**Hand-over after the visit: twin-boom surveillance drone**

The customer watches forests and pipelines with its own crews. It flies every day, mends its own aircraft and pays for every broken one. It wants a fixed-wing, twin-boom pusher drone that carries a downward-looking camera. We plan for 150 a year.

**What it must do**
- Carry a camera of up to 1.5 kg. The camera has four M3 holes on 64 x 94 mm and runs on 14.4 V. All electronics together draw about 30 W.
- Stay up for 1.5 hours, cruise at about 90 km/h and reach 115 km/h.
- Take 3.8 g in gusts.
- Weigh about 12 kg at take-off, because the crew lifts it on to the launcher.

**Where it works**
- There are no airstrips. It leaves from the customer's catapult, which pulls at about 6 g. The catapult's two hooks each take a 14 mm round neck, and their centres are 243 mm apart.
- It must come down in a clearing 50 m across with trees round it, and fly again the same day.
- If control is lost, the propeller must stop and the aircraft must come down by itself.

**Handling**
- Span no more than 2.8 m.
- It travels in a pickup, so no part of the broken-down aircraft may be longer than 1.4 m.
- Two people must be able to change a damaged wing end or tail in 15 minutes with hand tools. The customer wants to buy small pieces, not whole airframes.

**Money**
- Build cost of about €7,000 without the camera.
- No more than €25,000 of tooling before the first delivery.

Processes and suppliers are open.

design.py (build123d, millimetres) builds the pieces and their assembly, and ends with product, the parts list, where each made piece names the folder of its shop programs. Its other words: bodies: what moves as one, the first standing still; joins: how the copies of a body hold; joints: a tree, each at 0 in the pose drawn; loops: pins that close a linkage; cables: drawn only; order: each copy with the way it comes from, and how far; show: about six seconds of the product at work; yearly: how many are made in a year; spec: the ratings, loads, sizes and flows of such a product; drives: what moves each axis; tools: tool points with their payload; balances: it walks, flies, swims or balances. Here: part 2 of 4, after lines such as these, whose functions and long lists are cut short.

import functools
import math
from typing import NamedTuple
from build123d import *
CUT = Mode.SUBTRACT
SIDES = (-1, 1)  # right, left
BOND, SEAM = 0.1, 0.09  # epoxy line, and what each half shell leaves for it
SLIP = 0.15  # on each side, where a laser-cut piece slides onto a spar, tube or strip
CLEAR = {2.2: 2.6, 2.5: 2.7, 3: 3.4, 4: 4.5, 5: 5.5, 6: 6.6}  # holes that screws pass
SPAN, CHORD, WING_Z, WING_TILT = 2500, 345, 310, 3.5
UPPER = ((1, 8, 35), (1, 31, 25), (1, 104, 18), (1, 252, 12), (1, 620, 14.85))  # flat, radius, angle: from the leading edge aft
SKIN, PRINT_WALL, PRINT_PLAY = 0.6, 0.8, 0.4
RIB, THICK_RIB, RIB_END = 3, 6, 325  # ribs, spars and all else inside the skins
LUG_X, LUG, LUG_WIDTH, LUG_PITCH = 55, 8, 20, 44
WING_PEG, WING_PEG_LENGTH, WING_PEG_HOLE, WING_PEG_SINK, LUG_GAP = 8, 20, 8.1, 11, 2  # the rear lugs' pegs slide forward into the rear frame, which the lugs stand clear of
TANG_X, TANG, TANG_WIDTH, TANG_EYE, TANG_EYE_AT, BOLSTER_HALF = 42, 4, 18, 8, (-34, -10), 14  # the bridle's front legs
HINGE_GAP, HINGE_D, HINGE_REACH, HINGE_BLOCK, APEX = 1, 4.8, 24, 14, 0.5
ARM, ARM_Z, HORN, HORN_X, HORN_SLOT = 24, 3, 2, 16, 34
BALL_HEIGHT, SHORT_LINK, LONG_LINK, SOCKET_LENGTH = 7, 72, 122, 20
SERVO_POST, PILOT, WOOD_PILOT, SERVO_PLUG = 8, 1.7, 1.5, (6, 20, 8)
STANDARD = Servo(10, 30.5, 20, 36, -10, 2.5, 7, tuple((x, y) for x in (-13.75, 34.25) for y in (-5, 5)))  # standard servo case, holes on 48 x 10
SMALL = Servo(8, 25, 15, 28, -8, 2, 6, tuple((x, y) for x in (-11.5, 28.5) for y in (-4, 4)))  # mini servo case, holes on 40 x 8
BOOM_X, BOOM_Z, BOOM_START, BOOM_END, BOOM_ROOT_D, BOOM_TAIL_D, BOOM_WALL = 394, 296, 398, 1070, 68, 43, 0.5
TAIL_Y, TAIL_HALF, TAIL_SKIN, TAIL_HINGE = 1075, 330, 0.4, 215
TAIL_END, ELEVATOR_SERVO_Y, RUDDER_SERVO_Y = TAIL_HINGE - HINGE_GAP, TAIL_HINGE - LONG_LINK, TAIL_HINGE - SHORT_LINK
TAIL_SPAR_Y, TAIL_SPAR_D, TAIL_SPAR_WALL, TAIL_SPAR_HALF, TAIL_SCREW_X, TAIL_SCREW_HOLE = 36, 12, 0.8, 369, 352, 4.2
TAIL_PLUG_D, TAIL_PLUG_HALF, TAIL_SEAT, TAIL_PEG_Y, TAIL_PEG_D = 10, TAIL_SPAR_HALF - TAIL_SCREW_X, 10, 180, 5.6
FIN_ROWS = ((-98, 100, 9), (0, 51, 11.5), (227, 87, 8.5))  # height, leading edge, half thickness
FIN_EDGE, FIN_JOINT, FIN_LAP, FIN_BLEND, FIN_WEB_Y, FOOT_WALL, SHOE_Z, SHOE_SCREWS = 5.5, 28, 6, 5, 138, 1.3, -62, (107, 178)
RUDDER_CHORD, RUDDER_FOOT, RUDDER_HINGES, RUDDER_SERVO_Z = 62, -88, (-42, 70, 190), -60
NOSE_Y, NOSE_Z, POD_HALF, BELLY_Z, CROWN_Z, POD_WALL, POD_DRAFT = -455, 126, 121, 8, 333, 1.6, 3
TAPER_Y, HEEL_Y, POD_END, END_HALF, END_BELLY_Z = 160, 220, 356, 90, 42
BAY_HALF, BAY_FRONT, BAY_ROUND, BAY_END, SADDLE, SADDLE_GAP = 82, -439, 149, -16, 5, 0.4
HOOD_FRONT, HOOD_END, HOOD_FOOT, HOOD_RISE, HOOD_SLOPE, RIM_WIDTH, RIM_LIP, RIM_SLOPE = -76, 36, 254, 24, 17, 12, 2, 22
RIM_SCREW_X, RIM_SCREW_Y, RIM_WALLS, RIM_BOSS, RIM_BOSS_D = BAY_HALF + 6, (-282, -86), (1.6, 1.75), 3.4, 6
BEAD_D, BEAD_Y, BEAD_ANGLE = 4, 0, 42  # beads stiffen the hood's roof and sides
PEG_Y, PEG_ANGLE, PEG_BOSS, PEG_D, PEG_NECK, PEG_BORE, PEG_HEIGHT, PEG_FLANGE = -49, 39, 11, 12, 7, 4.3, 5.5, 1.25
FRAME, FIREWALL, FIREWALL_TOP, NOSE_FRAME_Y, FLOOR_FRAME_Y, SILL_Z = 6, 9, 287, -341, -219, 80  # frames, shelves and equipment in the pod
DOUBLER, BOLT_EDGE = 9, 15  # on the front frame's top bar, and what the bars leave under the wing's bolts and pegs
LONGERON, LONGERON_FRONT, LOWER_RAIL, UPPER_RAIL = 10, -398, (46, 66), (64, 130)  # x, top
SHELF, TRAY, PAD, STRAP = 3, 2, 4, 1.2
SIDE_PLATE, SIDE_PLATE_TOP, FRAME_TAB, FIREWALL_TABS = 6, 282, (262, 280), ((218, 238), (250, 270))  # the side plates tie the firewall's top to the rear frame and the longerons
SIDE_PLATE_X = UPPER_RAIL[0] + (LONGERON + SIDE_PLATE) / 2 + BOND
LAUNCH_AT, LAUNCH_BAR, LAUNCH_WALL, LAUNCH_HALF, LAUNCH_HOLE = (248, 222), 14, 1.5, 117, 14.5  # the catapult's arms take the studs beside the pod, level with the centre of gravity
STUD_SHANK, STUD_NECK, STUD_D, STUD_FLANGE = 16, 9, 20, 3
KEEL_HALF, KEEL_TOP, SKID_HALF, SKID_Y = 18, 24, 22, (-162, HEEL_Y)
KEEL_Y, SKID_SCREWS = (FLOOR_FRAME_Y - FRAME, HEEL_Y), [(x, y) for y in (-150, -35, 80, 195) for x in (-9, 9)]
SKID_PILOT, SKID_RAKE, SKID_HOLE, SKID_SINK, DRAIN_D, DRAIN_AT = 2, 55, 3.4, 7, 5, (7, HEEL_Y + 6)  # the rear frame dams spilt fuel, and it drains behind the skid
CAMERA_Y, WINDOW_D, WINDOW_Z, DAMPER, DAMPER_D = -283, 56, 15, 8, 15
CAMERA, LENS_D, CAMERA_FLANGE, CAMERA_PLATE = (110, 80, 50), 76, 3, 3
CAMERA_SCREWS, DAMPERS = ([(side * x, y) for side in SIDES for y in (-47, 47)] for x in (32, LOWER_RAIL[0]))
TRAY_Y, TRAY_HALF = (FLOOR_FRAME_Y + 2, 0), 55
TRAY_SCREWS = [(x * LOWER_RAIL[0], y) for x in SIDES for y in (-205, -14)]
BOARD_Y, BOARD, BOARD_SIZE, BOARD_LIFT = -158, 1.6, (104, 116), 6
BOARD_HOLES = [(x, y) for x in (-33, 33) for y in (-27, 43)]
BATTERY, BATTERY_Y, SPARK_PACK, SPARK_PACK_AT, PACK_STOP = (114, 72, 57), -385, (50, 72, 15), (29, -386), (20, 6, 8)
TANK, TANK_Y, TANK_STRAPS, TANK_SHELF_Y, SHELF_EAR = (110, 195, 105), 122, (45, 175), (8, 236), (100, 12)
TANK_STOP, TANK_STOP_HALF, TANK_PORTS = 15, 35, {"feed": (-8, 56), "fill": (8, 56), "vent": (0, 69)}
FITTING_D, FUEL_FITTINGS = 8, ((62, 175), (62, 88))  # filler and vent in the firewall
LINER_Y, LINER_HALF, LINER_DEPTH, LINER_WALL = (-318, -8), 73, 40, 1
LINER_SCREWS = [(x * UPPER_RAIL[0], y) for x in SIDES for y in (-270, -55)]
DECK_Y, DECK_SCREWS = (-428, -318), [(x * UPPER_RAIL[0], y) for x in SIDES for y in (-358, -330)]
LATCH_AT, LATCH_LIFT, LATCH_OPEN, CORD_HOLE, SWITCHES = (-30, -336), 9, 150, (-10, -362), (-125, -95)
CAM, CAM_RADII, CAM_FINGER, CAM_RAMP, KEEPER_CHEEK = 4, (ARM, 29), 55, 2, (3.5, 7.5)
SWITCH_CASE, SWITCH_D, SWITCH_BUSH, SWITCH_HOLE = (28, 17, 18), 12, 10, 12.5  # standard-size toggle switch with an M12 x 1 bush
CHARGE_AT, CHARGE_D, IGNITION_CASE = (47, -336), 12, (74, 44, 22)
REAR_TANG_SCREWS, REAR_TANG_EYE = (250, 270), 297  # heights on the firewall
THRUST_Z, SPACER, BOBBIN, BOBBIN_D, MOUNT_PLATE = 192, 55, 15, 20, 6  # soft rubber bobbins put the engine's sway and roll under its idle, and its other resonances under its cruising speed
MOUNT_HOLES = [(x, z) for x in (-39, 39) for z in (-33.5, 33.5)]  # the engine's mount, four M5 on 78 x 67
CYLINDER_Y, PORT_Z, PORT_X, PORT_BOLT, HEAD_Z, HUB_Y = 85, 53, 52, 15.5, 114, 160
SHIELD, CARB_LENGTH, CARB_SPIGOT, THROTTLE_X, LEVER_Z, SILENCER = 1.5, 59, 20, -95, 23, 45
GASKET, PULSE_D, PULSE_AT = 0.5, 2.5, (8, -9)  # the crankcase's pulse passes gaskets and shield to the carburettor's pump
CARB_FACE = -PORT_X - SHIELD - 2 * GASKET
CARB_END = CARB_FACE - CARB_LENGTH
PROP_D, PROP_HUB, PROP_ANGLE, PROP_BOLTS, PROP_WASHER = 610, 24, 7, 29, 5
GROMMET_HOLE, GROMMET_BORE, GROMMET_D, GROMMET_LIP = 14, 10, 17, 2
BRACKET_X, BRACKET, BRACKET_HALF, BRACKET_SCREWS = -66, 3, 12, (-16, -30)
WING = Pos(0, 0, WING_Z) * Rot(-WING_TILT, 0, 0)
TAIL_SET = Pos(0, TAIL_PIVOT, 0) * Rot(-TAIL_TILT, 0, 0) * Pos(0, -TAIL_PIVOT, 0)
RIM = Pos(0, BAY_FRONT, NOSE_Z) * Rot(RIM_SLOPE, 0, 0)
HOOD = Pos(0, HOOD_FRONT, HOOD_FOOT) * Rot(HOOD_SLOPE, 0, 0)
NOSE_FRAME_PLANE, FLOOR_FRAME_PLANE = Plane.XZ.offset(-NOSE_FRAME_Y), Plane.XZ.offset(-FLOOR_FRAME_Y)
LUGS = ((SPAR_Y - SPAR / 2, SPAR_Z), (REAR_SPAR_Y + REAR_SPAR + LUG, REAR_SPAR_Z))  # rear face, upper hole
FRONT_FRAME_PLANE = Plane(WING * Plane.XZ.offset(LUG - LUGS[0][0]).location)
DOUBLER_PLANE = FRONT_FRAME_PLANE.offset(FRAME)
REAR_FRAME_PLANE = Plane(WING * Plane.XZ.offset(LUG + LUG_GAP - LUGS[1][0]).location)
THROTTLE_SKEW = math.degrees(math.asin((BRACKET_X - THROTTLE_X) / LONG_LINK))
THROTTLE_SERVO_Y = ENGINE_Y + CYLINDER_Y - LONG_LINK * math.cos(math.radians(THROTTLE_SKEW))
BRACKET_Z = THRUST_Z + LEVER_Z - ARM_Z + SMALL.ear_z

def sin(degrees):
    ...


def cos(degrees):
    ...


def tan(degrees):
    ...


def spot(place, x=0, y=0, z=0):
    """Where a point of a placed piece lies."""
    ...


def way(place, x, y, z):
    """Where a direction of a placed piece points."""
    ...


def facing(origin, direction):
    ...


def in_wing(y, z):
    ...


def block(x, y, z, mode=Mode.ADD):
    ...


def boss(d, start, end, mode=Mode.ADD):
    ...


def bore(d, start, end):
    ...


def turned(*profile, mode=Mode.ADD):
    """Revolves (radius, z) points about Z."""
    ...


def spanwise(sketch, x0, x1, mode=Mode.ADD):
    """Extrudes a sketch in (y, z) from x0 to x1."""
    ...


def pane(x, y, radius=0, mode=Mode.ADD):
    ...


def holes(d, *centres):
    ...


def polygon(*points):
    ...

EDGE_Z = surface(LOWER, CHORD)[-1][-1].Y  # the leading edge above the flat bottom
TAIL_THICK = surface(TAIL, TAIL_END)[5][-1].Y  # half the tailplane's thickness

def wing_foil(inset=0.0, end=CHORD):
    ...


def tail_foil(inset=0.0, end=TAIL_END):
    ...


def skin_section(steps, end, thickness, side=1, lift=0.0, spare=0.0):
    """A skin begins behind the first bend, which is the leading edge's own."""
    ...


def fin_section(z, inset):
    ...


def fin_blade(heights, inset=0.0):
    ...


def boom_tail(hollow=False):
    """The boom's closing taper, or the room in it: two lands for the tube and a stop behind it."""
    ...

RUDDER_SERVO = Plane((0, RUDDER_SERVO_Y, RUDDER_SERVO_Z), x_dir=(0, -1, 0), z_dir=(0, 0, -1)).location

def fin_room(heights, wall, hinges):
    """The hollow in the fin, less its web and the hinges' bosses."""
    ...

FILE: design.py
def make_fin():
    top, lap = FIN_ROWS[2][0], PRINT_WALL + BOND
    with BuildPart() as fin:
        add(fin_blade((FIN_JOINT, top)))
        add(fin_room((FIN_JOINT + 2, top - 1.2), PRINT_WALL, RUDDER_HINGES[1:]), mode=CUT)
        extrude(Face(fin_section(FIN_JOINT, lap)), FIN_LAP, dir=(0, 0, -1))
        extrude(Face(fin_section(FIN_JOINT + 3, lap + PRINT_WALL + BOND)), FIN_LAP + 3, dir=(0, 0, -1), mode=CUT)
        for z in RUDDER_HINGES[1:]:
            bore(HINGE_D, (0, TAIL_END - 13, z), (0, TAIL_HINGE, z))
    return fin.part


@functools.cache
def make_left_boom_end():
    """End of the boom, foot of the fin and root of the tailplane in one hollow piece."""
    root, screw_x, ear_z = TAIL_HALF + BOND - BOOM_X, TAIL_SCREW_X - BOOM_X, RUDDER_SERVO_Z - SMALL.ear_z
    with BuildPart() as foot_room:
        add([fin_room((SHOE_Z - 1, -7), FOOT_WALL, RUDDER_HINGES[:1]), fin_blade((7, FIN_JOINT + 1), PRINT_WALL)])
        add(boom_tail(), mode=CUT)
        for y in ((SHOE_SCREWS[0] - 3.5, RUDDER_SERVO_Y - SMALL.front - 0.3), (RUDDER_SERVO_Y + SMALL.back + 0.3, RUDDER_SERVO_Y + SMALL.back + 7)):
            block((-15, 15), y, (ear_z, ear_z + SERVO_POST), CUT)
        for y in SHOE_SCREWS:
            block((-15, 15), (y - 3.5, y + 3.5), (SHOE_Z - 1, SHOE_Z + 10.5), CUT)
    with BuildPart() as root_room:
        spanwise(tail_foil(PRINT_WALL, TAIL_END - 2), root - 1, -13)
        add(TAIL_SET.inverse() * boom_tail(), mode=CUT)
        bore(TAIL_SPAR_D + 3, (root - 1, TAIL_SPAR_Y, 0), (0, TAIL_SPAR_Y, 0))
        block((root - 1, 0), (TAIL_SPAR_Y - 0.5, TAIL_SPAR_Y + 0.5), (-15, 15), CUT)
        block((root - 1, root + 2), (TAIL_PEG_Y - 5, TAIL_PEG_Y + 5), (-15, 15), CUT)
    with BuildPart() as stub:
        spanwise(tail_foil(0, TAIL_END - 0.8), root, 0)
    on_spar = lambda x, z=0: spot(TAIL_SET, x, TAIL_SPAR_Y, z)
    with BuildPart() as end:
        add(fin_blade((SHOE_Z, 0, FIN_JOINT)))
        add(boom_tail())
        fillet([edge for edge in end.edges(Select.NEW) if edge.center().Z > 1], FIN_BLEND)
        add(TAIL_SET * stub.part)
        add([foot_room.part, TAIL_SET * root_room.part, boom_tail(hollow=True)], mode=CUT)
        boss(11, on_spar(screw_x, -TAIL_THICK - 0.2), on_spar(screw_x, TAIL_THICK + 0.2))
        boss(TAIL_PEG_D, spot(TAIL_SET, root - 2 * RIB, TAIL_PEG_Y), spot(TAIL_SET, root + 1, TAIL_PEG_Y))
        bore(TAIL_SPAR_D + PRINT_PLAY, on_spar(root - 1), on_spar(TAIL_SPAR_HALF + 1 - BOOM_X))
        with Locations(facing(on_spar(root), (-1, 0, 0))):
            CounterSinkHole(TAIL_SPAR_D / 2, TAIL_SPAR_D / 2 + 0.7, depth=1, counter_sink_angle=60)
        bore(CLEAR[4], on_spar(screw_x, -20), on_spar(screw_x, 20))
        bore(8.2, on_spar(screw_x, TAIL_SEAT), on_spar(screw_x, 20))
        bore(9, spot(TAIL_SET, -20, 146), spot(TAIL_SET, 0, 146))  # elevator lead
        for y in (122, 168):  # rudder lead, and ways out for the powder
            bore(8, (0, y, -22), (0, y, 22))
        bore(8, (0, 92, -24), (0, 92, 0))
        bore(HINGE_D, (0, TAIL_END - 13, RUDDER_HINGES[0]), (0, TAIL_HINGE, RUDDER_HINGES[0]))
        for y in SHOE_SCREWS:
            bore(PILOT, (0, y, SHOE_Z), (0, y, SHOE_Z + 9))
        for at in SMALL.holes:
            bore(PILOT, spot(RUDDER_SERVO, *at, SMALL.ear_z), spot(RUDDER_SERVO, *at, SMALL.ear_z - SERVO_POST))
    return end.part


def make_right_boom_end():
    with BuildPart() as end:
        mirror(make_left_boom_end(), Plane.YZ)
    return end.part


SHOE_FLOOR = 2


def make_left_fin_shoe():
    """The foot of the fin, which covers the rudder servo."""
    foot, shaft_y = FIN_ROWS[0][0], RUDDER_SERVO_Y
    with BuildPart() as shoe:
        add(fin_blade((foot, SHOE_Z)))
        add(fin_blade((foot + 1.6, SHOE_Z + 1), 1), mode=CUT)
        for y in SHOE_SCREWS:
            boss(6.8, (0, y, foot + 1), (0, y, SHOE_Z))
            bore(4.8, (0, y, foot), (0, y, SHOE_Z - SHOE_FLOOR))
            bore(CLEAR[2.2], (0, y, foot), (0, y, SHOE_Z))
        block((-15, 0), (shaft_y - 12, shaft_y + 12), (SHOE_Z - 4.5, SHOE_Z + 1), CUT)
    return shoe.part


def make_right_fin_shoe():
    with BuildPart() as shoe:
        mirror(make_left_fin_shoe(), Plane.YZ)
    return shoe.part


def make_left_rudder():
    """About its hinge line."""
    top, horn_z, shoulder = FIN_ROWS[2][0], RUDDER_SERVO_Z - ARM_Z, 2.8
    with BuildPart() as rudder:
        with BuildSketch(Plane.XY.offset(RUDDER_FOOT)):
            Polygon((1, APEX), (FIN_EDGE, shoulder), (0.6, RUDDER_CHORD), (-0.6, RUDDER_CHORD), (-FIN_EDGE, shoulder), (-1, APEX), align=None)
        extrude(amount=top - RUDDER_FOOT)
        with BuildSketch(Plane.XY.offset(RUDDER_FOOT)):
            Polygon((4.6, 3.9), (0.5, 53), (-0.5, 53), (-4.6, 3.9), align=None)
        extrude(amount=top - RUDDER_FOOT - 1.2, mode=CUT)
        for z in RUDDER_HINGES:
            boss(7.4, (0, 3, z), (0, 14, z))
            bore(HINGE_D, (0, 0, z), (0, HINGE_REACH + 1, z))
        spanwise(polygon((14, RUDDER_FOOT - 1), (RUDDER_CHORD + 1, RUDDER_FOOT - 1), (RUDDER_CHORD + 1, RUDDER_FOOT + 34)), -10, 10, CUT)
        with BuildSketch(Plane.XY.offset(horn_z)):
            Polygon((-4.8, 4), (-3.4, 22), (-ARM - 1.5, 4.2), (-ARM, -4.4), align=None)
            with Locations((-ARM, 0)):
                Circle(4.5)
            holes(3.2, (-ARM, 0))
        extrude(amount=-HORN)
    return rudder.part


def make_right_rudder():
    with BuildPart() as rudder:
        mirror(make_left_rudder(), Plane.YZ)
    return rudder.part


# Pod: superelliptic sections that swell from the nose and taper to the firewall

def pod_station(y, inset=0.0):
    """Half width, bottom, top and fullness at y."""
    swell = lambda length, power: math.sqrt(1 - (1 - min((y - NOSE_Y - inset) / (length - inset), 1)) ** power)
    taper, heel = (max(0, (y - start) / (POD_END - start)) ** 2 for start in (TAPER_Y, HEEL_Y))
    half = (POD_HALF - inset) * swell(260, 3.1) - (POD_HALF - END_HALF) * taper
    low = NOSE_Z - (NOSE_Z - BELLY_Z - inset) * swell(176, 3.2) + (END_BELLY_Z - BELLY_Z) * heel
    return half, low, NOSE_Z + (CROWN_Z - NOSE_Z - inset) * swell(560, 1.25), 2.6 + 1.6 * swell(420, 2)


def section_point(y, angle, half, low, high, full, draft=POD_DRAFT):
    """A point of the left half, from the keel at -90 to the crown at 90."""
    reach = (abs(cos(angle)) ** full + abs(sin(angle)) ** full) ** (-1 / full)
    x = half * reach * cos(angle)
    return Vector(x, y, (low + high) / 2 + ((high - low) / 2 - x * tan(draft)) * reach * sin(angle))


def pod_point(y, angle, inset=0.0):
    return section_point(y, angle, *pod_station(y, inset))


def pod_place(y, angle, side=1):
    """On the outside, with Z along the normal."""
    normal = (pod_point(y + 1, angle) - pod_point(y - 1, angle)).cross(pod_point(y, angle + 1) - pod_point(y, angle - 1))
    flip = lambda v: Vector(side * v.X, v.Y, v.Z)
    return facing(flip(pod_point(y, angle)), flip(normal))


def pod_top(x, y):
    half, low, high, full = pod_station(y)
    return (low + high) / 2 + ((high - low) / 2 - abs(x) * tan(POD_DRAFT)) * (1 - abs(x / half) ** full) ** (1 / full)


def top_place(x, y):
    """On the crown's outside, with Z along the normal."""
    return facing((x, y, pod_top(x, y)), (pod_top(x - 1, y) - pod_top(x + 1, y), pod_top(x, y - 1) - pod_top(x, y + 1), 2))


SECTION_ANGLES = range(-90, 91, 9)
RIM_SCREWS = [[top_place(side * RIM_SCREW_X, y) for y in RIM_SCREW_Y] for side in SIDES]


def pod_half(inset=0.0, skirt=0.0, end=POD_END):
    """The left half as a solid, which reaches past the middle by skirt."""
    wires, count, length = [], 36, POD_END + 100 - NOSE_Y - inset
    for k in range(count):
        y = NOSE_Y + inset + (0.5 + (math.sqrt(length) - 0.5) * k / (count - 1)) ** 2
        points = [pod_point(y, angle, inset) for angle in SECTION_ANGLES]
        past = [points[-1] + Vector(-1, 0, tan(POD_DRAFT)) * skirt, points[0] + Vector(-1, 0, -tan(POD_DRAFT)) * skirt] if skirt else []
        corners = [points[-1], *past, points[0]]
        wires.append(Wire([Edge.make_spline(points, parameters=list(SECTION_ANGLES)), *(Edge.make_line(a, b) for a, b in zip(corners, corners[1:]))]))
    return Solid.make_loft(wires).split(Plane.XZ.offset(-end))


def saddle_z(y):
    return WING_Z - y * tan(WING_TILT) - SADDLE_GAP


def saddle_half(y):
    """Half width at which the pod's shoulder meets the wing's underside."""
    low, high = 0, pod_station(y)[0]
    for _ in range(20):
        middle = (low + high) / 2
        low, high = (middle, high) if pod_top(middle, y) > saddle_z(y) else (low, middle)
    return round(low, 1)


def bay_outline(inset=0.0, end=BAY_END):
    with BuildSketch() as bay:
        with Locations((0, BAY_FRONT + BAY_ROUND)):
            Ellipse(BAY_HALF - inset, BAY_ROUND - inset)
        pane((inset - BAY_HALF, BAY_HALF - inset), (BAY_FRONT + BAY_ROUND, end))
    return bay.sketch


def pod_opening():
    """Bay and wing saddle in plan, on the left half."""
    with BuildSketch() as opening:
        add(bay_outline())
        with BuildLine():
            edge = Spline((BAY_HALF, 18), *((saddle_half(y) - SADDLE, y) for y in (40, 70, 105, 160, 210, 260, 300, 330, POD_END + 1)))
            Polyline(edge @ 1, (-BAY_HALF, POD_END + 1), (-BAY_HALF, BAY_END), (BAY_HALF, BAY_END), edge @ 0)
        make_face()
    return opening.sketch


@functools.cache
def pod_shell():
    with BuildPart() as shell:
        add(pod_half(end=POD_END - BOND))
        add(pod_half(POD_WALL, 1, POD_END + 2), mode=CUT)
        split(bisect_by=Plane.YZ.offset(SEAM))
        extrude(Plane.XY.offset(NOSE_Z + 10) * pod_opening(), CROWN_Z, mode=CUT)
        spanwise(polygon(*((y, saddle_z(y) + rise) for y, rise in ((BAY_END, 0), (POD_END + 1, 0), (POD_END + 1, 50), (BAY_END, 50)))), 0, POD_HALF + 1, CUT)
        bore(WINDOW_D, (0, CAMERA_Y, 0), (0, CAMERA_Y, 20))
        for x, y in SKID_SCREWS:
            if x > 0:
                bore(CLEAR[4], (x, y, 0), (x, y, 20))
        bore(DRAIN_D, (*DRAIN_AT, 0), (*DRAIN_AT, 20))
        bore(LAUNCH_HOLE, (END_HALF, *LAUNCH_AT), (POD_HALF, *LAUNCH_AT))
        peg = pod_place(PEG_Y, PEG_ANGLE)
        bore(CLEAR[4], spot(peg, z=-5), spot(peg, z=5))
        for seat in RIM_SCREWS[1]:
            bore(CLEAR[2.5], spot(seat, z=-5), spot(seat, z=5))
    return shell.part


def make_left_pod_shell():
    with BuildPart() as shell:
        add(pod_shell())
        for y in SWITCHES:
            bore(SWITCH_HOLE, spot(pod_place(y, 0), z=-5), spot(pod_place(y, 0), z=5))
    return shell.part


def make_right_pod_shell():
    with BuildPart() as shell:
        mirror(pod_shell(), Plane.YZ)
    return shell.part


def rim_section(edge, out):
    """A bead on the shell with a lip down into the bay."""
    on = lambda u: Vector(edge.X + out.X * u, edge.Y + out.Y * u, pod_top(edge.X + out.X * u, edge.Y + out.Y * u))
    reach = RIM_WIDTH * 4 / (on(4) - on(0)).length
    along = (on(reach) - on(0)).normalized()
    up = out * -along.Z + Vector(0, 0, math.hypot(along.X, along.Y))
    inner, crown = on(0) - out * (RIM_LIP + 0.3), Vector(0, 0, 3.2)
    points = [on(0) - out * 0.3 + Vector(0, 0, 0.25 + 0.55 * -along.Z / up.Z), on(0) - out * 0.3 - Vector(0, 0, 7), inner - Vector(0, 0, 7), inner + crown,
              on(reach / 4) + up * 3, on(reach * 0.7) + up * 2.4, on(reach) + up * 1.1, on(reach) + up * 0.2, on(reach / 2) + up * 0.25]
    return RIM.inverse() * Wire.make_polygon(points)


def make_nose_rim():
    stations = [(Vector(BAY_HALF * sin(a), BAY_FRONT + BAY_ROUND * (1 - cos(a))), Vector(BAY_ROUND * sin(a), -BAY_HALF * cos(a)).normalized()) for a in range(0, 91, 9)]
    with BuildPart() as rim:
        add(Solid.make_loft([rim_section(*station) for station in stations]))
        mirror(about=Plane.YZ)
    return rim.part


def make_left_side_rim():
    front, rear = BAY_FRONT + BAY_ROUND + BOND, HOOD_FRONT - 0.5
    with BuildPart() as rim:
        add(Solid.make_loft([rim_section(Vector(BAY_HALF, front + (rear - front) * k / 9), Vector(1, 0)) for k in range(10)]))
        for seat in (RIM.inverse() * place for place in RIM_SCREWS[1]):
            boss(RIM_BOSS_D, spot(seat, z=BOND), spot(seat, z=RIM_BOSS))
            bore(CLEAR[2.5], spot(seat), spot(seat, z=RIM_BOSS))
    return rim.part


def make_right_side_rim():
    with BuildPart() as rim:
        mirror(make_left_side_rim(), Plane.YZ)
    return rim.part


def hood_point(y, angle, outset):
    share, (half, low, high, full) = max(0, (y - HOOD_FRONT) / (HOOD_END - HOOD_FRONT)), pod_station(y)
    return section_point(y, angle, half + outset, low - outset, high + outset + HOOD_RISE * share, full + 18 * share ** 1.3, POD_DRAFT * (1 - share))


def hood_body(outset, overrun=0):
    wires, angles = [], list(range(12 - 12 * overrun, 91, 3))
    for k in range(7):
        left = [hood_point(HOOD_FRONT - overrun + (HOOD_END - HOOD_FRONT + 2 * overrun) * k / 6, angle, outset) for angle in angles]
        right = [Vector(-p.X, p.Y, p.Z) for p in left]
        wires.append(Wire([*(Edge.make_spline(points, parameters=angles) for points in (left, right)), Edge.make_line(left[0], right[0])]))
    return Solid.make_loft(wires)


def bead(points):
    with BuildPart() as rib:
        with BuildLine():
            path = Spline(*points)
        with BuildSketch(Plane(path @ 0, z_dir=path % 0)):
            Circle(BEAD_D / 2)
        sweep()
    return rib.part


def hood_beads():
    """One across the roof, and one fore and aft along each side."""
    roof = [hood_point(BEAD_Y, angle, 1.3) for angle in range(51, 90, 6)]
    flank = [hood_point(y, BEAD_ANGLE, 1.3) for y in range(-38, 0, 8)]
    flipped = lambda points: [Vector(-p.X, p.Y, p.Z) for p in points]
    return [bead(points) for points in (roof + flipped(roof)[::-1], flank, flipped(flank))]


BOLSTER_AT, BOLSTER_R = (-8, 324), 9


def bolster():
    """A front leg of the bridle is drawn round it, and it bears on the wing's nose."""
    with BuildSketch(Plane.XY) as section:
        with Locations(in_wing(*BOLSTER_AT)):
            Circle(BOLSTER_R)
        (y, z), rear = BOLSTER_AT, BOLSTER_AT[0] + 1.5 * BOLSTER_R
        Polygon(*(in_wing(*at) for at in ((y, z - BOLSTER_R), (rear, z - BOLSTER_R), (rear, hood_point(rear, 75, 1.2).Z), (y, hood_point(y, 75, 1.2).Z))), align=None)
        add([wing_foil(-2 * BOND, 280), skin_section(UPPER, 280, SKIN, 1, EDGE_Z, 0.7)], mode=CUT)
    with BuildPart() as pad:
        extrude(WING * (Plane.YZ * section.sketch), BOLSTER_HALF, both=True)
    return pad.part


def make_hood():
    """Closes the bay's rear end and fairs the pod into the wing's nose. Its own axes follow its slope, so that it lies flat in the printer."""
    with BuildPart() as shell:
        add(hood_body(2))
        add(hood_beads())
        add(hood_body(0.4, 1), mode=CUT)
        spanwise(polygon((HOOD_FRONT - 5, 100), (HOOD_END + 5, 100), (HOOD_END + 5, HOOD_FOOT + 28), (HOOD_FRONT - 5, HOOD_FOOT - 4)), -140, 140, CUT)
        extrude(WING * (Plane.YZ.offset(-140) * wing_foil(-0.7, 280)), 280, dir=(1, 0, 0), mode=CUT)
        extrude(Plane.XY.offset(HOOD_FOOT) * bay_outline(RIM_LIP + 0.3), 120, mode=CUT)
        for side in SIDES:
            peg = pod_place(PEG_Y, PEG_ANGLE, side)
            boss(PEG_D + 4, spot(peg, z=BOND), spot(peg, z=PEG_BOSS))
            bore(PEG_D + 1, spot(peg, z=PEG_BOSS), spot(peg, z=PEG_BOSS + PEG_HEIGHT))
            bore(CLEAR[4], spot(peg), spot(peg, z=PEG_BOSS))
            block((side * TANG_X - BOLSTER_HALF, side * TANG_X + BOLSTER_HALF), (BAY_END - 1, BOLSTER_AT[0]), (BOLSTER_AT[1], CROWN_Z + 5), CUT)
        add([Pos(side * TANG_X, 0, 0) * bolster() for side in SIDES])
    with BuildPart() as hood:
        add(HOOD.inverse() * shell.part)
    return hood.part


def make_peg():
    with BuildPart() as peg:
        turned((PEG_BORE / 2, 0), (PEG_D / 2, 0), (PEG_D / 2, PEG_HEIGHT), (PEG_BORE / 2, PEG_HEIGHT))
        turned(*((d / 2, z) for d, z in ((PEG_NECK, PEG_FLANGE), (PEG_D, PEG_FLANGE), (PEG_D, PEG_HEIGHT - PEG_FLANGE), (PEG_NECK, PEG_HEIGHT - PEG_FLANGE))), mode=CUT)
    return peg.part


STUD_PLUG = LAUNCH_BAR - 2 * LAUNCH_WALL - BOND
STUD_PROFILE = [(STUD_PLUG / 2 - 0.5, -STUD_SHANK), (STUD_PLUG / 2, 0.5 - STUD_SHANK), (STUD_PLUG / 2, 0), (LAUNCH_BAR / 2, 0), (LAUNCH_BAR / 2, STUD_NECK), (STUD_D / 2, STUD_NECK + 1), (STUD_D / 2, STUD_NECK + STUD_FLANGE)]


def make_launch_stud():
    """Its shoulder is on Z = 0."""
    with BuildPart() as stud:
        turned((0, -STUD_SHANK), *STUD_PROFILE, (0, STUD_NECK + STUD_FLANGE))
    return stud.part


def make_launch_bar():
    return sleeve(LAUNCH_BAR, LAUNCH_BAR - 2 * LAUNCH_WALL, 2 * LAUNCH_HALF)


def sticker(side, rows, angles):
    """Follows the pod's outside."""
    wires = []
    for y in rows:
        outer, inner = ([spot(pod_place(y, angle, side), z=lift) for angle in angles] for lift in (0.45, 0.15))
        outer, inner = ([Vector(p.X, y, p.Z) for p in points] for points in (outer, inner))
        wires.append(Wire([Edge.make_spline(outer), Edge.make_line(outer[-1], inner[-1]), Edge.make_spline(inner), Edge.make_line(inner[0], outer[0])]))
    with BuildPart() as patch:
        add(Solid.make_loft(wires))
    return patch.part


def make_patch():
    """A patch of pale tape on the pod's right side."""
    return sticker(-1, (-210, -195, -180, -165), (26, 31, 36, 41, 46))


def make_switch_label():
    """Behind the ignition's stop switch, on the pod's left side."""
    return sticker(1, [SWITCHES[1] + y for y in (15, 30, 45, 60)], (-5, -2.5, 0, 2.5, 5))


def pod_section(plane, inset):
    """The pod's outline in a frame's plane."""
    points = []
    for angle in SECTION_ANGLES:
        y = plane.origin.Y
        for _ in range(3):
            point = pod_point(y, angle, inset)
            y = plane.origin.Y + (point.Z - plane.origin.Z) * plane.y_dir.Y / plane.y_dir.Z
        points.append(tuple(plane.to_local_coords(point))[:2])
    with BuildSketch() as outline:
        with BuildLine():
            Spline(*points)
            mirror(about=Plane.YZ)
        make_face()
    return outline.sketch


def level(plane, z):
    """A height, in a frame's own plane."""
    return (z - plane.origin.Z) / plane.y_dir.Z


def frame_face(plane, z):
    """Where a frame's rear face lies at a height."""
    return plane.origin.Y + level(plane, z) * plane.y_dir.Y


def frame_outline(plane, fit, top):
    """With notches for longerons and keel. It meets the shell at fit from its rear face."""
    with BuildSketch() as outline:
        add(pod_section(plane.offset(fit), POD_WALL + 0.18))
        pane((-130, 130), (top, top + 300), mode=CUT)
        for side in SIDES:
            for x, z in (LOWER_RAIL, UPPER_RAIL):
                pane((side * x - LONGERON / 2 - SLIP, side * x + LONGERON / 2 + SLIP), (level(plane, z - LONGERON) - BOND - FRAME * abs(plane.z_dir.Z), level(plane, z + SLIP)), mode=CUT)
        if frame_face(plane, KEEL_TOP) > KEEL_Y[0]:
            pane((-KEEL_HALF - BOND, KEEL_HALF + BOND), (level(plane, 0), level(plane, KEEL_TOP + BOND)), mode=CUT)
    return outline.sketch


def wing_frame(plane, fit, bolt, d):
    with BuildSketch() as frame:
        add(frame_outline(plane, fit, -BOND))
        pane((-72, 72), (level(plane, LOWER_RAIL[1] - 2), level(plane, UPPER_RAIL[1] - 22)), 10, CUT)
        pane((-94, 94), (level(plane, UPPER_RAIL[1] - 0.5), bolt - BOLT_EDGE), 12, CUT)
        holes(d, (-LUG_X, bolt), (LUG_X, bolt))
    return frame.sketch


def plate_slots(z):
    for side in SIDES:
        pane((side * SIDE_PLATE_X - SIDE_PLATE / 2 - 2 * BOND, side * SIDE_PLATE_X + SIDE_PLATE / 2 + 2 * BOND), z, mode=CUT)


def make_nose_frame():
    """Its sill stops the battery, which is lifted out over it."""
    gap = UPPER_RAIL[0] - LONGERON / 2 - SLIP
    with BuildPart() as frame:
        with BuildSketch():
            add(frame_outline(NOSE_FRAME_PLANE, FRAME, UPPER_RAIL[1] - 0.5))
            pane((-gap, gap), (SILL_Z, UPPER_RAIL[1]), mode=CUT)
            pane((-86, 86), (SILL_Z, UPPER_RAIL[1] - 20), 8, CUT)
            pane((-32, 32), (26, LOWER_RAIL[1]), 10, CUT)
        extrude(amount=FRAME)
    return frame.part


def make_floor_frame():
    with BuildPart() as frame:
        with BuildSketch():
            add(frame_outline(FLOOR_FRAME_PLANE, FRAME, LOWER_RAIL[1] - 2))
            holes(22, (-72, 42), (72, 42))
        extrude(amount=FRAME)
    return frame.part


FRONT_BOLT_Z = LUGS[0][1] - LUG_PITCH


def make_front_frame():
    with BuildPart() as frame:
        extrude(wing_frame(FRONT_FRAME_PLANE, FRAME / 2, FRONT_BOLT_Z, CLEAR[6]), FRAME)
    return frame.part


def make_frame_doubler():
    """Backs the front frame's top bar, which the wing's bolts pull aft at the launch and as the parachute opens. Its face grain runs across the pod."""
    with BuildPart() as doubler:
        with BuildSketch():
            add(frame_outline(DOUBLER_PLANE, DOUBLER, -BOND))
            pane((-POD_HALF, POD_HALF), (FRONT_BOLT_Z - BOLT_EDGE, 0), mode=Mode.INTERSECT)
            holes(CLEAR[6], *((side * LUG_X, FRONT_BOLT_Z) for side in SIDES))
        extrude(amount=DOUBLER)
    return doubler.part


PEG_HOLES = [(side * LUG_X, LUGS[1][1] - LUG_PITCH) for side in SIDES]


def make_rear_frame():
    with BuildPart() as frame:
        with BuildSketch():
            add(wing_frame(REAR_FRAME_PLANE, 0, PEG_HOLES[0][1], WING_PEG_HOLE))
            plate_slots((level(REAR_FRAME_PLANE, FRAME_TAB[0]) - 0.6, level(REAR_FRAME_PLANE, FRAME_TAB[1]) + SLIP))
        extrude(amount=FRAME)
        with Locations(*(facing((*at, 0), (0, 0, -1)) for at in PEG_HOLES)):
            CounterSinkHole(WING_PEG_HOLE / 2, WING_PEG_SINK / 2, depth=FRAME, counter_sink_angle=90)
    return frame.part


def make_side_plate():
    """In the aircraft's Y and Z."""
    front, rear, foot, top = (lambda z: frame_face(REAR_FRAME_PLANE, z) + BOND), POD_END - BOND, UPPER_RAIL[1] - LONGERON, SIDE_PLATE_TOP
    with BuildPart() as plate:
        with BuildSketch():
            Polygon((front(foot), foot), (320, foot), (rear, 212), (rear, top), (front(top), top), align=None)
            pane((front(FRAME_TAB[1]) - FRAME, front(top) + 5), FRAME_TAB)
            for z in FIREWALL_TABS:
                pane((rear - 5, POD_END + FIREWALL), z)
            with BuildSketch(mode=CUT) as windows:
                Polygon((239, 134), (296, 134), (243, 201), align=None)
                Polygon((316, 140), (342, 212), (262, 212), align=None)
                Polygon((266, 228), (342, 228), (342, 268), (266, 268), align=None)
                fillet(windows.vertices(), 6)
            holes(LAUNCH_BAR + 2 * BOND, LAUNCH_AT)
        extrude(amount=SIDE_PLATE)
    return plate.part


FUEL_HOLE, SPARK_HOLE = (-66, 146), (0, 154)
FIREWALL_SCREWS = [(BRACKET_X, BRACKET_Z + z) for z in BRACKET_SCREWS] + [(0, z) for z in REAR_TANG_SCREWS]


def make_firewall():
    with BuildPart() as wall:
        with BuildSketch():
            add(pod_section(Plane.XZ.offset(-POD_END), 0))
            pane((-130, 130), (FIREWALL_TOP, 400), mode=CUT)
            holes(CLEAR[5], *((x, THRUST_Z + z) for x, z in MOUNT_HOLES))
            holes(CLEAR[4], *FIREWALL_SCREWS)
            strap_slots(IGNITION_CASE[0] / 2, THRUST_Z, 6.5)
            for z in FIREWALL_TABS:
                plate_slots((z[0] - SLIP, z[1] + SLIP))
            holes(GROMMET_HOLE, FUEL_HOLE, SPARK_HOLE)
            holes(FITTING_D + 0.4, *FUEL_FITTINGS)
            pane((-42, 42), (80, 138), 16, CUT)  # air outlet
            with Locations(*((side * x, z - LONGERON / 2) for x, z in (LOWER_RAIL, UPPER_RAIL) for side in SIDES)):
                Rectangle(LONGERON + 2 * SLIP, LONGERON + 2 * SLIP, mode=CUT)
        extrude(amount=FIREWALL)
    return wall.part

def make_rear_tang():
    """Takes the bridle's rear leg. It is drawn at its heights on the firewall."""
    with BuildPart() as tang:
        with BuildSketch():
            SlotCenterPoint((0, (REAR_TANG_SCREWS[0] + REAR_TANG_EYE) / 2), (0, REAR_TANG_EYE), TANG_WIDTH)
            holes(CLEAR[4], *((0, z) for z in REAR_TANG_SCREWS))
            holes(TANG_EYE, (0, REAR_TANG_EYE))
        extrude(amount=TANG)
    return tang.part


LOWER_HOLES = [(WOOD_PILOT, y) for x, y in TRAY_SCREWS if x > 0] + [(4.2, CAMERA_Y + y) for x, y in DAMPERS if x > 0]
UPPER_HOLES = [(WOOD_PILOT, y) for x, y in LINER_SCREWS + DECK_SCREWS if x > 0]


def longeron(drilled):
    """Its top is on Z = 0."""
    with BuildPart() as strip:
        block((-LONGERON / 2, LONGERON / 2), (LONGERON_FRONT, POD_END + FIREWALL), (-LONGERON, 0))
        for d, y in drilled:
            bore(d, (0, y, -LONGERON), (0, y, 0))
    return strip.part


def make_lower_longeron():
    return longeron(LOWER_HOLES)


def make_upper_longeron():
    return longeron(UPPER_HOLES)


def belly(x, inset):
    return BELLY_Z + inset + abs(x) * tan(POD_DRAFT)


KEEL = [(x, belly(x, POD_WALL + 0.15)) for x in (-KEEL_HALF, 0, KEEL_HALF)] + [(KEEL_HALF, KEEL_TOP), (-KEEL_HALF, KEEL_TOP)]
SKID = [(-SKID_HALF + 3, 0), (SKID_HALF - 3, 0)] + [(x, belly(x, -BOND)) for x in (SKID_HALF, 0, -SKID_HALF)]


def make_keel():
    with BuildPart() as keel:
        extrude(Plane.XZ.offset(-KEEL_Y[1]) * polygon(*KEEL), KEEL_Y[1] - KEEL_Y[0])
        for x, y in SKID_SCREWS:
            bore(SKID_PILOT, (x, y, 0), (x, y, KEEL_TOP))
    return keel.part


def make_skid():
    with BuildPart() as skid:
        extrude(Plane.XZ.offset(-SKID_Y[1]) * polygon(*SKID), SKID_Y[1] - SKID_Y[0] + 20)
        split(bisect_by=Plane((0, SKID_Y[0], 0), z_dir=(0, cos(SKID_RAKE), sin(SKID_RAKE))))
        with Locations(*(facing((x, y, 0), (0, 0, -1)) for x, y in SKID_SCREWS)):
            CounterSinkHole(SKID_HOLE / 2, SKID_SINK / 2, depth=12, counter_sink_angle=90)
    return skid.part


def make_window_ring():
    r = WINDOW_D / 2
    with BuildPart() as ring:
        turned((r - 1, BELLY_Z), (r + 8, BELLY_Z), (r + 8, WINDOW_Z + 2), (r + 3.3, WINDOW_Z + 2), (r + 3.3, WINDOW_Z), (r - 1, WINDOW_Z))
        for y in (-40, -20, 0, 20, 40):
            with BuildSketch(Plane.XZ.offset(-y)):
                Polygon((-40, 0), (40, 0), *((x, pod_point(CAMERA_Y + y, -90, POD_WALL).Z + 0.15 + abs(x) * (tan(POD_DRAFT) + 0.012)) for x in (40, 0, -40)), align=None)
        loft(ruled=True, mode=CUT)
    return ring.part


def make_camera_plate():
    with BuildPart() as plate:
        with BuildSketch():
            RectangleRounded(2 * TRAY_HALF, 2 * TRAY_HALF, 6)
            holes(LENS_D + 2, (0, 0))
            holes(3, *CAMERA_SCREWS)
            holes(CLEAR[4], *DAMPERS)
        extrude(amount=CAMERA_PLATE)
    return plate.part


def make_foam_pad():
    with BuildPart() as pad:
        with BuildSketch():
            RectangleRounded(36, 28, 2)
        extrude(amount=PAD)
    return pad.part


def strap_slots(half, y, width=2.5):
    for side in SIDES:
        pane((side * (half - 0.5), side * (half - 0.5 + width)), (y - 9, y + 9), mode=CUT)


def make_tray():
    with BuildPart() as tray:
        with BuildSketch():
            pane((-TRAY_HALF, TRAY_HALF), TRAY_Y, 5)
            pane((-25, 25), (BOARD_Y - 48, BOARD_Y + 52), 8, CUT)
            holes(CLEAR[2.2], *TRAY_SCREWS)
            holes(CLEAR[3], *((x, BOARD_Y + y) for x, y in BOARD_HOLES))
        extrude(amount=TRAY)
    return tray.part


def make_battery_shelf():
    with BuildPart() as shelf:
        with BuildSketch():
            Rectangle(*BATTERY[:2])
            RectangleRounded(30, 40, 8, mode=CUT)
        extrude(amount=SHELF)
    return shelf.part


def make_tank_shelf():
    half = UPPER_RAIL[0] + LONGERON / 2
    front, rear = frame_face(FRONT_FRAME_PLANE, UPPER_RAIL[1] + SHELF) + BOND / 2, frame_face(REAR_FRAME_PLANE, UPPER_RAIL[1]) - FRAME - BOND / 2
    with BuildPart() as shelf:
        with BuildSketch():
            pane((-half, half), TANK_SHELF_Y)
            for y in (front, rear - SHELF_EAR[1]):  # ears, which space the wing's two frames
                pane((-SHELF_EAR[0], SHELF_EAR[0]), (y, y + SHELF_EAR[1]))
            pane((-38, 38), (TANK_STRAPS[0] + 22, TANK_STRAPS[1] - 22), 12, CUT)
            for y in TANK_STRAPS:
                strap_slots(TANK[0] / 2, y)
        extrude(amount=SHELF)
    return shelf.part


def make_tank_stop():
    with BuildPart() as stop:
        block((-TANK_STOP_HALF, TANK_STOP_HALF), (-TANK_STOP / 2, TANK_STOP / 2), (0, TANK_STOP))
    return stop.part


def make_pack_stop():
    with BuildPart() as stop:
        Box(*PACK_STOP, align=(Align.CENTER, Align.CENTER, Align.MIN))
    return stop.part


LATCH_SERVO = Pos(*LATCH_AT, UPPER_RAIL[1] + SHELF + LATCH_LIFT - STANDARD.ear_z)
LATCH_ARM = LATCH_SERVO * Rot(0, 0, LATCH_OPEN) * Pos(0, 0, ARM_Z)


def servo_opening():
    pane((-STANDARD.back - 0.3, STANDARD.front + 0.3), (-STANDARD.width / 2 - 0.3, STANDARD.width / 2 + 0.3), mode=CUT)
    holes(CLEAR[2.5], *STANDARD.holes)


def make_latch_keeper():
    """Carries the latch's servo, about whose shaft it is drawn. The cord's loop lies between its cheeks, whose hooks take the pull off the cam."""
    inner, outer = CAM_RADII
    with BuildPart() as keeper:
        with BuildSketch(Plane.XY.offset(STANDARD.ear_z)):
            pane((-STANDARD.back - 8, STANDARD.front + 8), (-STANDARD.width / 2 - 4, STANDARD.width / 2), 2)
            pane((-KEEPER_CHEEK[1], KEEPER_CHEEK[1]), (-outer - 5, 0))
            servo_opening()
        extrude(amount=-LATCH_LIFT)
        for side in SIDES:
            block([side * x for x in KEEPER_CHEEK], (-outer - 5, 1.5 - inner), (STANDARD.ear_z, ARM_Z + HORN + CAM + 4))
        bore(2 * outer + 1, (0, 0, ARM_Z + HORN - PRINT_PLAY), (0, 0, ARM_Z + HORN + CAM + PRINT_PLAY))
    return keeper.part


def make_latch_cam():
    """On the servo's arm. Its finger passes through the cord's loop, which the ramp draws down."""
    inner, outer = CAM_RADII
    with BuildPart() as cam:
        with BuildSketch(Plane.XZ):
            pane((inner, outer), (0, CAM))
        revolve(axis=Axis.Z, revolution_arc=CAM_FINGER)
        extrude(Rot(0, 0, CAM_FINGER) * (Plane.YZ * polygon((-9, 0), (0.5, 0), (0.5, CAM_RAMP + BOND))), outer + 1, dir=way(Rot(0, 0, CAM_FINGER), 1, 0, 0), mode=CUT)
        with BuildSketch():
            pane((0, outer), (-4, 4))
            Circle(7)
            Circle(outer, mode=Mode.INTERSECT)
        extrude(amount=CAM)
        bore(CLEAR[3], (ARM, 0, 0), (ARM, 0, CAM))
        with BuildSketch():  # a skirt round the arm's hub
            Circle(7)
            Circle(5 + PRINT_PLAY / 2, mode=CUT)
            pane((0, 8), (-8, 8), mode=CUT)
        extrude(amount=-HORN)
    return cam.part


def make_nose_deck():
    half, (front, rear), (x, y) = UPPER_RAIL[0] + 7, DECK_Y, SPARK_PACK_AT
    with BuildPart() as deck:
        with BuildSketch():
            Polygon((-half, rear), (-half, -396), (-50, front), (50, front), (half, -396), (half, rear), align=None)
            holes(CLEAR[2.2], *DECK_SCREWS)
            holes(CHARGE_D + 0.4, CHARGE_AT)
            holes(5, CORD_HOLE)
            with Locations(LATCH_AT):
                servo_opening()
            with Locations((x, 0)):
                strap_slots(SPARK_PACK[0] / 2, y)
        extrude(amount=SHELF)
    return deck.part


def liner_body(inset, depth):
    """A tray with 6 degrees of draft, on Z = 0."""
    middle, length = sum(LINER_Y) / 2, LINER_Y[1] - LINER_Y[0]
    with BuildPart() as body:
        for z in (inset, depth):
            grow = z * tan(6) - inset
            with BuildSketch(Plane.XY.offset(z)):
                with Locations((0, middle)):
                    RectangleRounded(2 * (LINER_HALF + grow), length - 10 + 2 * grow, 24 + grow)
        loft()
        fillet(body.edges().group_by(Axis.Z)[0], 5 - inset)
    return body.part


def make_liner():
    with BuildPart() as liner:
        add(liner_body(0, LINER_DEPTH))
        add(liner_body(LINER_WALL, LINER_DEPTH + 1), mode=CUT)
        for x, y in LINER_SCREWS:
            bore(CLEAR[2.2], (x, y, -1), (x, y, 3))
    return liner.part


def make_power_board():
    with BuildPart() as board:
        with BuildSketch():
            Rectangle(*BOARD_SIZE)
            holes(3.2, *BOARD_HOLES)
        extrude(amount=BOARD)
    return board.part


# Round the engine

SPACER_PROFILE = [(0, 0), (10, 0), (10, 4), (6, 8), (6, SPACER - 0.5), (5.5, SPACER), (0, SPACER)]
SPACER_THREAD, SPACER_DRILL = 15, 19.5


def make_engine_spacer():
    with BuildPart() as spacer:
        turned(*SPACER_PROFILE)
        for z, inward in ((0, 1), (SPACER, -1)):
            turned(*((r, z + inward * depth) for r, depth in ((0, 0), (2.5, 0), (2.5, SPACER_THREAD), (2.1, SPACER_THREAD), (2.1, SPACER_DRILL - 2.1 * tan(31)), (0, SPACER_DRILL))), mode=CUT)
    return spacer.part


def port_holes():
    holes(16, (0, 0))
    holes(PULSE_D, PULSE_AT)
    holes(CLEAR[5], (-PORT_BOLT, 0), (PORT_BOLT, 0))


def make_heat_shield():
    """About the inlet port, X aft."""
    with BuildPart() as shield:
        with BuildSketch():
            pane((-44, 44), (-26, 14))
            with Locations((0, 14)):
                Ellipse(44, 46)
            pane((-50, 50), (-60, -26), mode=CUT)
            port_holes()
        extrude(amount=SHIELD)
    return shield.part


FUNNEL_LENGTH, FUNNEL_SEAT, FUNNEL_SCREW_Z = 46, 14, 6
FUNNEL_OUTSIDE = ((14, FUNNEL_SEAT - 2), (20.5, 25), (23, FUNNEL_LENGTH - 6))
FUNNEL_INSIDE = ((CARB_SPIGOT / 2 + 0.05, FUNNEL_SEAT), (18.5, 26), (21.5, FUNNEL_LENGTH - 6))


def make_funnel():
    with BuildPart() as funnel:
        with BuildSketch(Plane.XZ):
            with BuildLine():
                ThreePointArc(*FUNNEL_OUTSIDE)
                ThreePointArc(*FUNNEL_INSIDE)
                Polyline(FUNNEL_OUTSIDE[0], (FUNNEL_OUTSIDE[0][0], 0), (FUNNEL_INSIDE[0][0], 0), FUNNEL_INSIDE[0])
                Polyline(FUNNEL_OUTSIDE[2], (FUNNEL_OUTSIDE[2][0], FUNNEL_LENGTH), (FUNNEL_INSIDE[2][0], FUNNEL_LENGTH), FUNNEL_INSIDE[2])
            make_face()
        revolve(axis=Axis.Z)
        bore(3, (0, 0, FUNNEL_SCREW_Z), (20, 0, FUNNEL_SCREW_Z))
    return funnel.part


PROP_HOLES = [(PROP_BOLTS / 2 * cos(a), PROP_BOLTS / 2 * sin(a)) for a in range(45, 360, 90)]
PROP_WASHER_D, PROP_WASHER_BORE = 44, 10.2


def make_propeller_washer():
    r = PROP_WASHER_D / 2
    with BuildPart() as washer:
        turned((PROP_WASHER_BORE / 2, 0), (r, 0), (r, PROP_WASHER - 1), (r - 1, PROP_WASHER), (PROP_WASHER_BORE / 2, PROP_WASHER))
        with Locations(*PROP_HOLES):
            Hole(CLEAR[5] / 2)
    return washer.part


BRACKET_LENGTH, BRACKET_FOOT = 72, 38
BRACKET_SERVO = Pos(0, THROTTLE_SERVO_Y - POD_END - FIREWALL, -SMALL.ear_z) * Rot(0, 0, 90)
BRACKET_WINDOW = ((-SMALL.width / 2 - 0.2, SMALL.width / 2 + 0.2), (spot(BRACKET_SERVO, -SMALL.back - 0.2).Y, spot(BRACKET_SERVO, SMALL.front + 0.2).Y))


def make_throttle_bracket():
    """Its origin is on the firewall, level with its top."""
    with BuildPart() as bracket:
        with BuildSketch(Plane.YZ) as angle:
            Polygon((0, 0), (0, -BRACKET_FOOT), (BRACKET, -BRACKET_FOOT), (BRACKET, -BRACKET), (BRACKET_LENGTH, -BRACKET), (BRACKET_LENGTH, 0), align=None)
            fillet(angle.vertices().sort_by_distance((0, 0))[0], 2 * BRACKET)
            fillet(angle.vertices().sort_by_distance((BRACKET, -BRACKET))[0], BRACKET)
        extrude(amount=BRACKET_HALF, both=True)
        block(*BRACKET_WINDOW, (-BRACKET, 0), CUT)
        for at in SMALL.holes:
            bore(2.5, spot(BRACKET_SERVO, *at), spot(BRACKET_SERVO, *at, -20))
        for z in BRACKET_SCREWS:
            bore(CLEAR[4], (0, 0, z), (0, BRACKET, z))
    return bracket.part


# Bought units, by their outsides

PULSE_PORT = CYLINDER_Y + PULSE_AT[0], PORT_Z + PULSE_AT[1]


def make_engine():
    with BuildPart() as engine:
        with BuildSketch(Plane.XZ):
            RectangleRounded(92, 81, 7)
            holes(CLEAR[5], *MOUNT_HOLES)
        extrude(amount=-MOUNT_PLATE)
        with BuildSketch():
            Polygon((0, MOUNT_PLATE), (38, MOUNT_PLATE), (32, 50), (38, 54), (38, 114), (23, 124), (20, 136), (0, 136), align=None)
        revolve(axis=Axis.Y)
        block((-30, 30), (CYLINDER_Y - 30, CYLINDER_Y + 30), (20, 42))
        boss(58, (0, CYLINDER_Y, 40), (0, CYLINDER_Y, HEAD_Z - 1))
        block((-PORT_X, PORT_X), (CYLINDER_Y - 22, CYLINDER_Y + 22), (PORT_Z - 13, PORT_Z + 13))
        with BuildSketch(*(Plane.XY.offset(HEAD_Z - 2.5 - 7 * k) for k in range(8))):
            pane((-48, 48), (CYLINDER_Y - 46, CYLINDER_Y + 46), 14)
        extrude(amount=2.5)
        for x in (-22, 22):
            for y in (-26, 26):
                bore(10, (x, CYLINDER_Y + y, PORT_Z + 14), (x, CYLINDER_Y + y, HEAD_Z))
        with BuildSketch(Plane.XY.offset(HEAD_Z)):  # spark plug, M10 x 1
            with Locations((0, CYLINDER_Y)):
                RegularPolygon(9, 6)
        extrude(amount=10)
        boss(10, (0, CYLINDER_Y, HEAD_Z), (0, CYLINDER_Y, HEAD_Z + 34))
        block((-8, 8), (122, 135), (-30, -16))  # timing sensor
        bore(15.1, (0, 100, 0), (0, 136, 0))
        for side in SIDES:
            bore(16, (side * PORT_X, CYLINDER_Y, PORT_Z), (side * 20, CYLINDER_Y, PORT_Z))
            for y in (-PORT_BOLT, PORT_BOLT):
                bore(5, (side * PORT_X, CYLINDER_Y + y, PORT_Z), (side * (PORT_X - 14), CYLINDER_Y + y, PORT_Z))
        bore(PULSE_D, (-PORT_X, *PULSE_PORT), (-20, *PULSE_PORT))
    return engine.part


def make_inlet_gasket():
    with BuildPart() as gasket:
        with BuildSketch():
            RectangleRounded(44, 26, 3)
            port_holes()
        extrude(amount=GASKET)
    return gasket.part


def bobbin(d, height, thread_d, stud, top):
    """Rubber between two steel ends: a stud below, and above a stud or, if top is negative, a tapped hole."""
    with BuildPart() as mount:
        boss(d, (0, 0, 0), (0, 0, height))
        boss(thread_d, (0, 0, 0), (0, 0, -stud))
        boss(thread_d, (0, 0, height), (0, 0, height + top), Mode.ADD if top > 0 else CUT)
    return mount.part


def make_crankshaft():
    """Z runs aft from the hub's face."""
    with BuildPart() as shaft:
        turned((0, 100.2 - HUB_Y), (7.5, 100.2 - HUB_Y), (7.5, 136.2 - HUB_Y), (17, 136.2 - HUB_Y), (21, -16), (21, 0), (5, 0), (5, 31), (4, 32), (0, 32))
        for at in PROP_HOLES:
            bore(5, (*at, 0), (*at, -15))
    return shaft.part


def make_plug_cap():
    with BuildPart() as cap:
        turned((0, 10), (10, 10), (10, 26), (8.5, 30), (8.5, 44), (6, 48), (0, 48))
        boss(12, (0, 0, 40), (-16, 18, 33))
        bore(9.7, (0, 0, 10), (0, 0, 34))  # grips the plug's 10 mm insulator
    return cap.part


def make_carburettor():
    """With its insulator block; on the engine's coordinates."""
    start = CARB_FACE
    with BuildPart() as carb:
        block((start - 22, start), (CYLINDER_Y - 22, CYLINDER_Y + 22), (PORT_Z - 13, PORT_Z + 13))
        block((CARB_END, start - 22), (CYLINDER_Y - 21, CYLINDER_Y + 21), (PORT_Z - 19, PORT_Z + 19))
        boss(CARB_SPIGOT, (CARB_END, CYLINDER_Y, PORT_Z), (CARB_END - 7 - FUNNEL_SEAT, CYLINDER_Y, PORT_Z))
        boss(30, (THROTTLE_X, CYLINDER_Y - 25, PORT_Z), (THROTTLE_X, CYLINDER_Y + 25, PORT_Z))  # diaphragm and pump covers
        for x in (-7, 5):  # mixture needles
            boss(6, (THROTTLE_X + x, CYLINDER_Y + 10, PORT_Z + 18), (THROTTLE_X + x, CYLINDER_Y + 10, PORT_Z + 34))
        boss(5, (THROTTLE_X - 10, CYLINDER_Y - 10, PORT_Z + 18), (THROTTLE_X - 10, CYLINDER_Y - 10, PORT_Z + 26))  # choke
        block((THROTTLE_X - 14, THROTTLE_X + 10), (CYLINDER_Y - 14, CYLINDER_Y - 6), (PORT_Z + 25, PORT_Z + 27))
        boss(4, (THROTTLE_X + 13, CYLINDER_Y - 20, PORT_Z - 15), (THROTTLE_X + 13, CYLINDER_Y - 33, PORT_Z - 15))  # fuel inlet
        bore(16, (start, CYLINDER_Y, PORT_Z), (CARB_END - 30, CYLINDER_Y, PORT_Z))
        bore(PULSE_D, (start, *PULSE_PORT), (THROTTLE_X, *PULSE_PORT))
        bore(5.1, (THROTTLE_X, CYLINDER_Y, PORT_Z - 20), (THROTTLE_X, CYLINDER_Y, PORT_Z + 14))
        for y in (-PORT_BOLT, PORT_BOLT):
            bore(5.4, (start, CYLINDER_Y + y, PORT_Z), (CARB_END, CYLINDER_Y + y, PORT_Z))
    return carb.part


def lever(shaft_d, shaft_z):
    with BuildPart() as part:
        with BuildSketch():
            Polygon((0, -5), (ARM, -3.5), (ARM, 3.5), (0, 5), align=None)
            Circle(5)
            with Locations((ARM, 0)):
                Circle(3.5)
            holes(3.2, (ARM, 0))
        extrude(amount=HORN)
        boss(shaft_d, (0, 0, 0), (0, 0, shaft_z))
    return part.part


def make_throttle_lever():
    with BuildPart() as part:
        add(lever(5, PORT_Z + 13.9 - LEVER_Z))
        disc = Pos(0, 0, PORT_Z - LEVER_Z) * Rot(0, 0, -45 - THROTTLE_SKEW)
        boss(14.6, spot(disc, -0.5), spot(disc, 0.5))
    return part.part


def make_servo_arm():
    return lever(6, -ARM_Z - 3.9)


def make_silencer():
    with BuildPart() as can:
        block((PORT_X, PORT_X + SILENCER), (CYLINDER_Y - 50, CYLINDER_Y + 30), (0, 94))
        fillet(can.edges(), 10)
        for y in (-28, 8):
            boss(15, (PORT_X + 24, CYLINDER_Y + y, 4), (PORT_X + 24, CYLINDER_Y + y, -42))
            bore(13, (PORT_X + 24, CYLINDER_Y + y, 8), (PORT_X + 24, CYLINDER_Y + y, -42))
        for y in (-PORT_BOLT, PORT_BOLT):
            bore(5.4, (PORT_X, CYLINDER_Y + y, PORT_Z), (PORT_X + SILENCER, CYLINDER_Y + y, PORT_Z))
    return can.part


BLADE = ((20, 34, 20, 18), (50, 40, 15, 26), (90, 48, 10, 23), (140, 52, 7.5, 16), (195, 48, 6, 12), (245, 40, 4.5, 9.5), (285, 28, 3, 8), (PROP_D / 2, 16, 2, 7.5))  # radius, chord, thickness, angle


def make_propeller():
    """24 x 10 inch; it pushes when the engine turns it anticlockwise, seen from behind. Z runs aft from the hub's face."""
    shape = [(0.5, -0.03), (0.1, -0.3), (-0.3, -0.45), (-0.5, 0), (-0.3, 0.5), (0.1, 0.45), (0.5, 0.03)]
    wires = []
    for radius, chord, thickness, angle in BLADE:
        points = [spot(Pos(radius, 0, PROP_HUB / 2) * Rot(-angle, 0, 0), 0, -u * chord, -v * thickness) for u, v in shape]
        wires.append(Wire([Edge.make_spline(points, parameters=list(range(len(shape)))), Edge.make_line(points[-1], points[0])]))
    blade = Solid.make_loft(wires)
    with BuildPart() as prop:
        boss(56, (0, 0, 0), (0, 0, PROP_HUB))
        add([blade, blade.rotate(Axis.Z, 180)])
        for z in (-10, PROP_HUB):
            boss(PROP_WASHER_D + 2, (0, 0, z), (0, 0, z + 10), CUT)
        bore(10.1, (0, 0, 0), (0, 0, PROP_HUB))
        for at in PROP_HOLES:
            bore(5.2, (*at, 0), (*at, PROP_HUB))
    return prop.part


def servo_case(size):
    """Its origin is on the shaft, in the case's top."""
    with BuildPart() as case:
        block((-size.back, size.front), (-size.width / 2, size.width / 2), (-size.height, 0))
        fillet(case.edges().filter_by(Axis.Z), 1.5)
        block((-size.back - size.ear_length, size.front + size.ear_length), (1 - size.width / 2, size.width / 2 - 1), (size.ear_z, size.ear_z + size.ear))
        bore(6.1, (0, 0, 0), (0, 0, -4))
        for at in size.holes:
            bore(CLEAR[2.5], (*at, size.ear_z), (*at, size.ear_z + size.ear))
    return case.part


def hinge_leaf(moving):
    """A pin hinge about X; the moving leaf runs aft."""
    with BuildPart() as leaf:
        side = 1 if moving else -1
        boss(HINGE_D - BOND, (0, side * 3, 0), (0, side * HINGE_REACH, 0))
        for x in ((-0.7, 0.7),) if moving else ((-1.7, -0.75), (0.75, 1.7)):
            block(x, (0, side * 3), (-1.4, 1.4))
            boss(2.8, (x[0], 0, 0), (x[1], 0, 0))
        boss(1.3 if moving else 1.2, (-1, 0, 0), (1, 0, 0), CUT if moving else Mode.ADD)
    return leaf.part


def make_link_ball():
    with BuildPart() as ball:
        Sphere(3)
        Cylinder(2.3, BALL_HEIGHT)
        Hole(1.55)
    return ball.part


def make_link_socket():
    with BuildPart() as socket:
        Cylinder(4.5, 3.6)
        boss(5.4, (4, 0, 0), (SOCKET_LENGTH, 0, 0))
        Sphere(3.05, mode=CUT)
        bore(3, (8, 0, 0), (SOCKET_LENGTH, 0, 0))
    return socket.part


def case(length, width, height, radius=3):
    with BuildPart() as box:
        Box(length, width, height, align=(Align.CENTER, Align.CENTER, Align.MIN))
        fillet(box.edges().filter_by(Axis.Z), radius)
    return box.part


def make_tank():
    with BuildPart() as tank:
        Box(*TANK, align=(Align.CENTER, Align.CENTER, Align.MIN))
        fillet(tank.edges(), 12)
        boss(32, (0, 0, 60), (0, TANK[1] / 2 + 10, 60))
        for x, z in TANK_PORTS.values():
            boss(4, (x, 0, z), (x, TANK[1] / 2 + 22, z))
    return tank.part
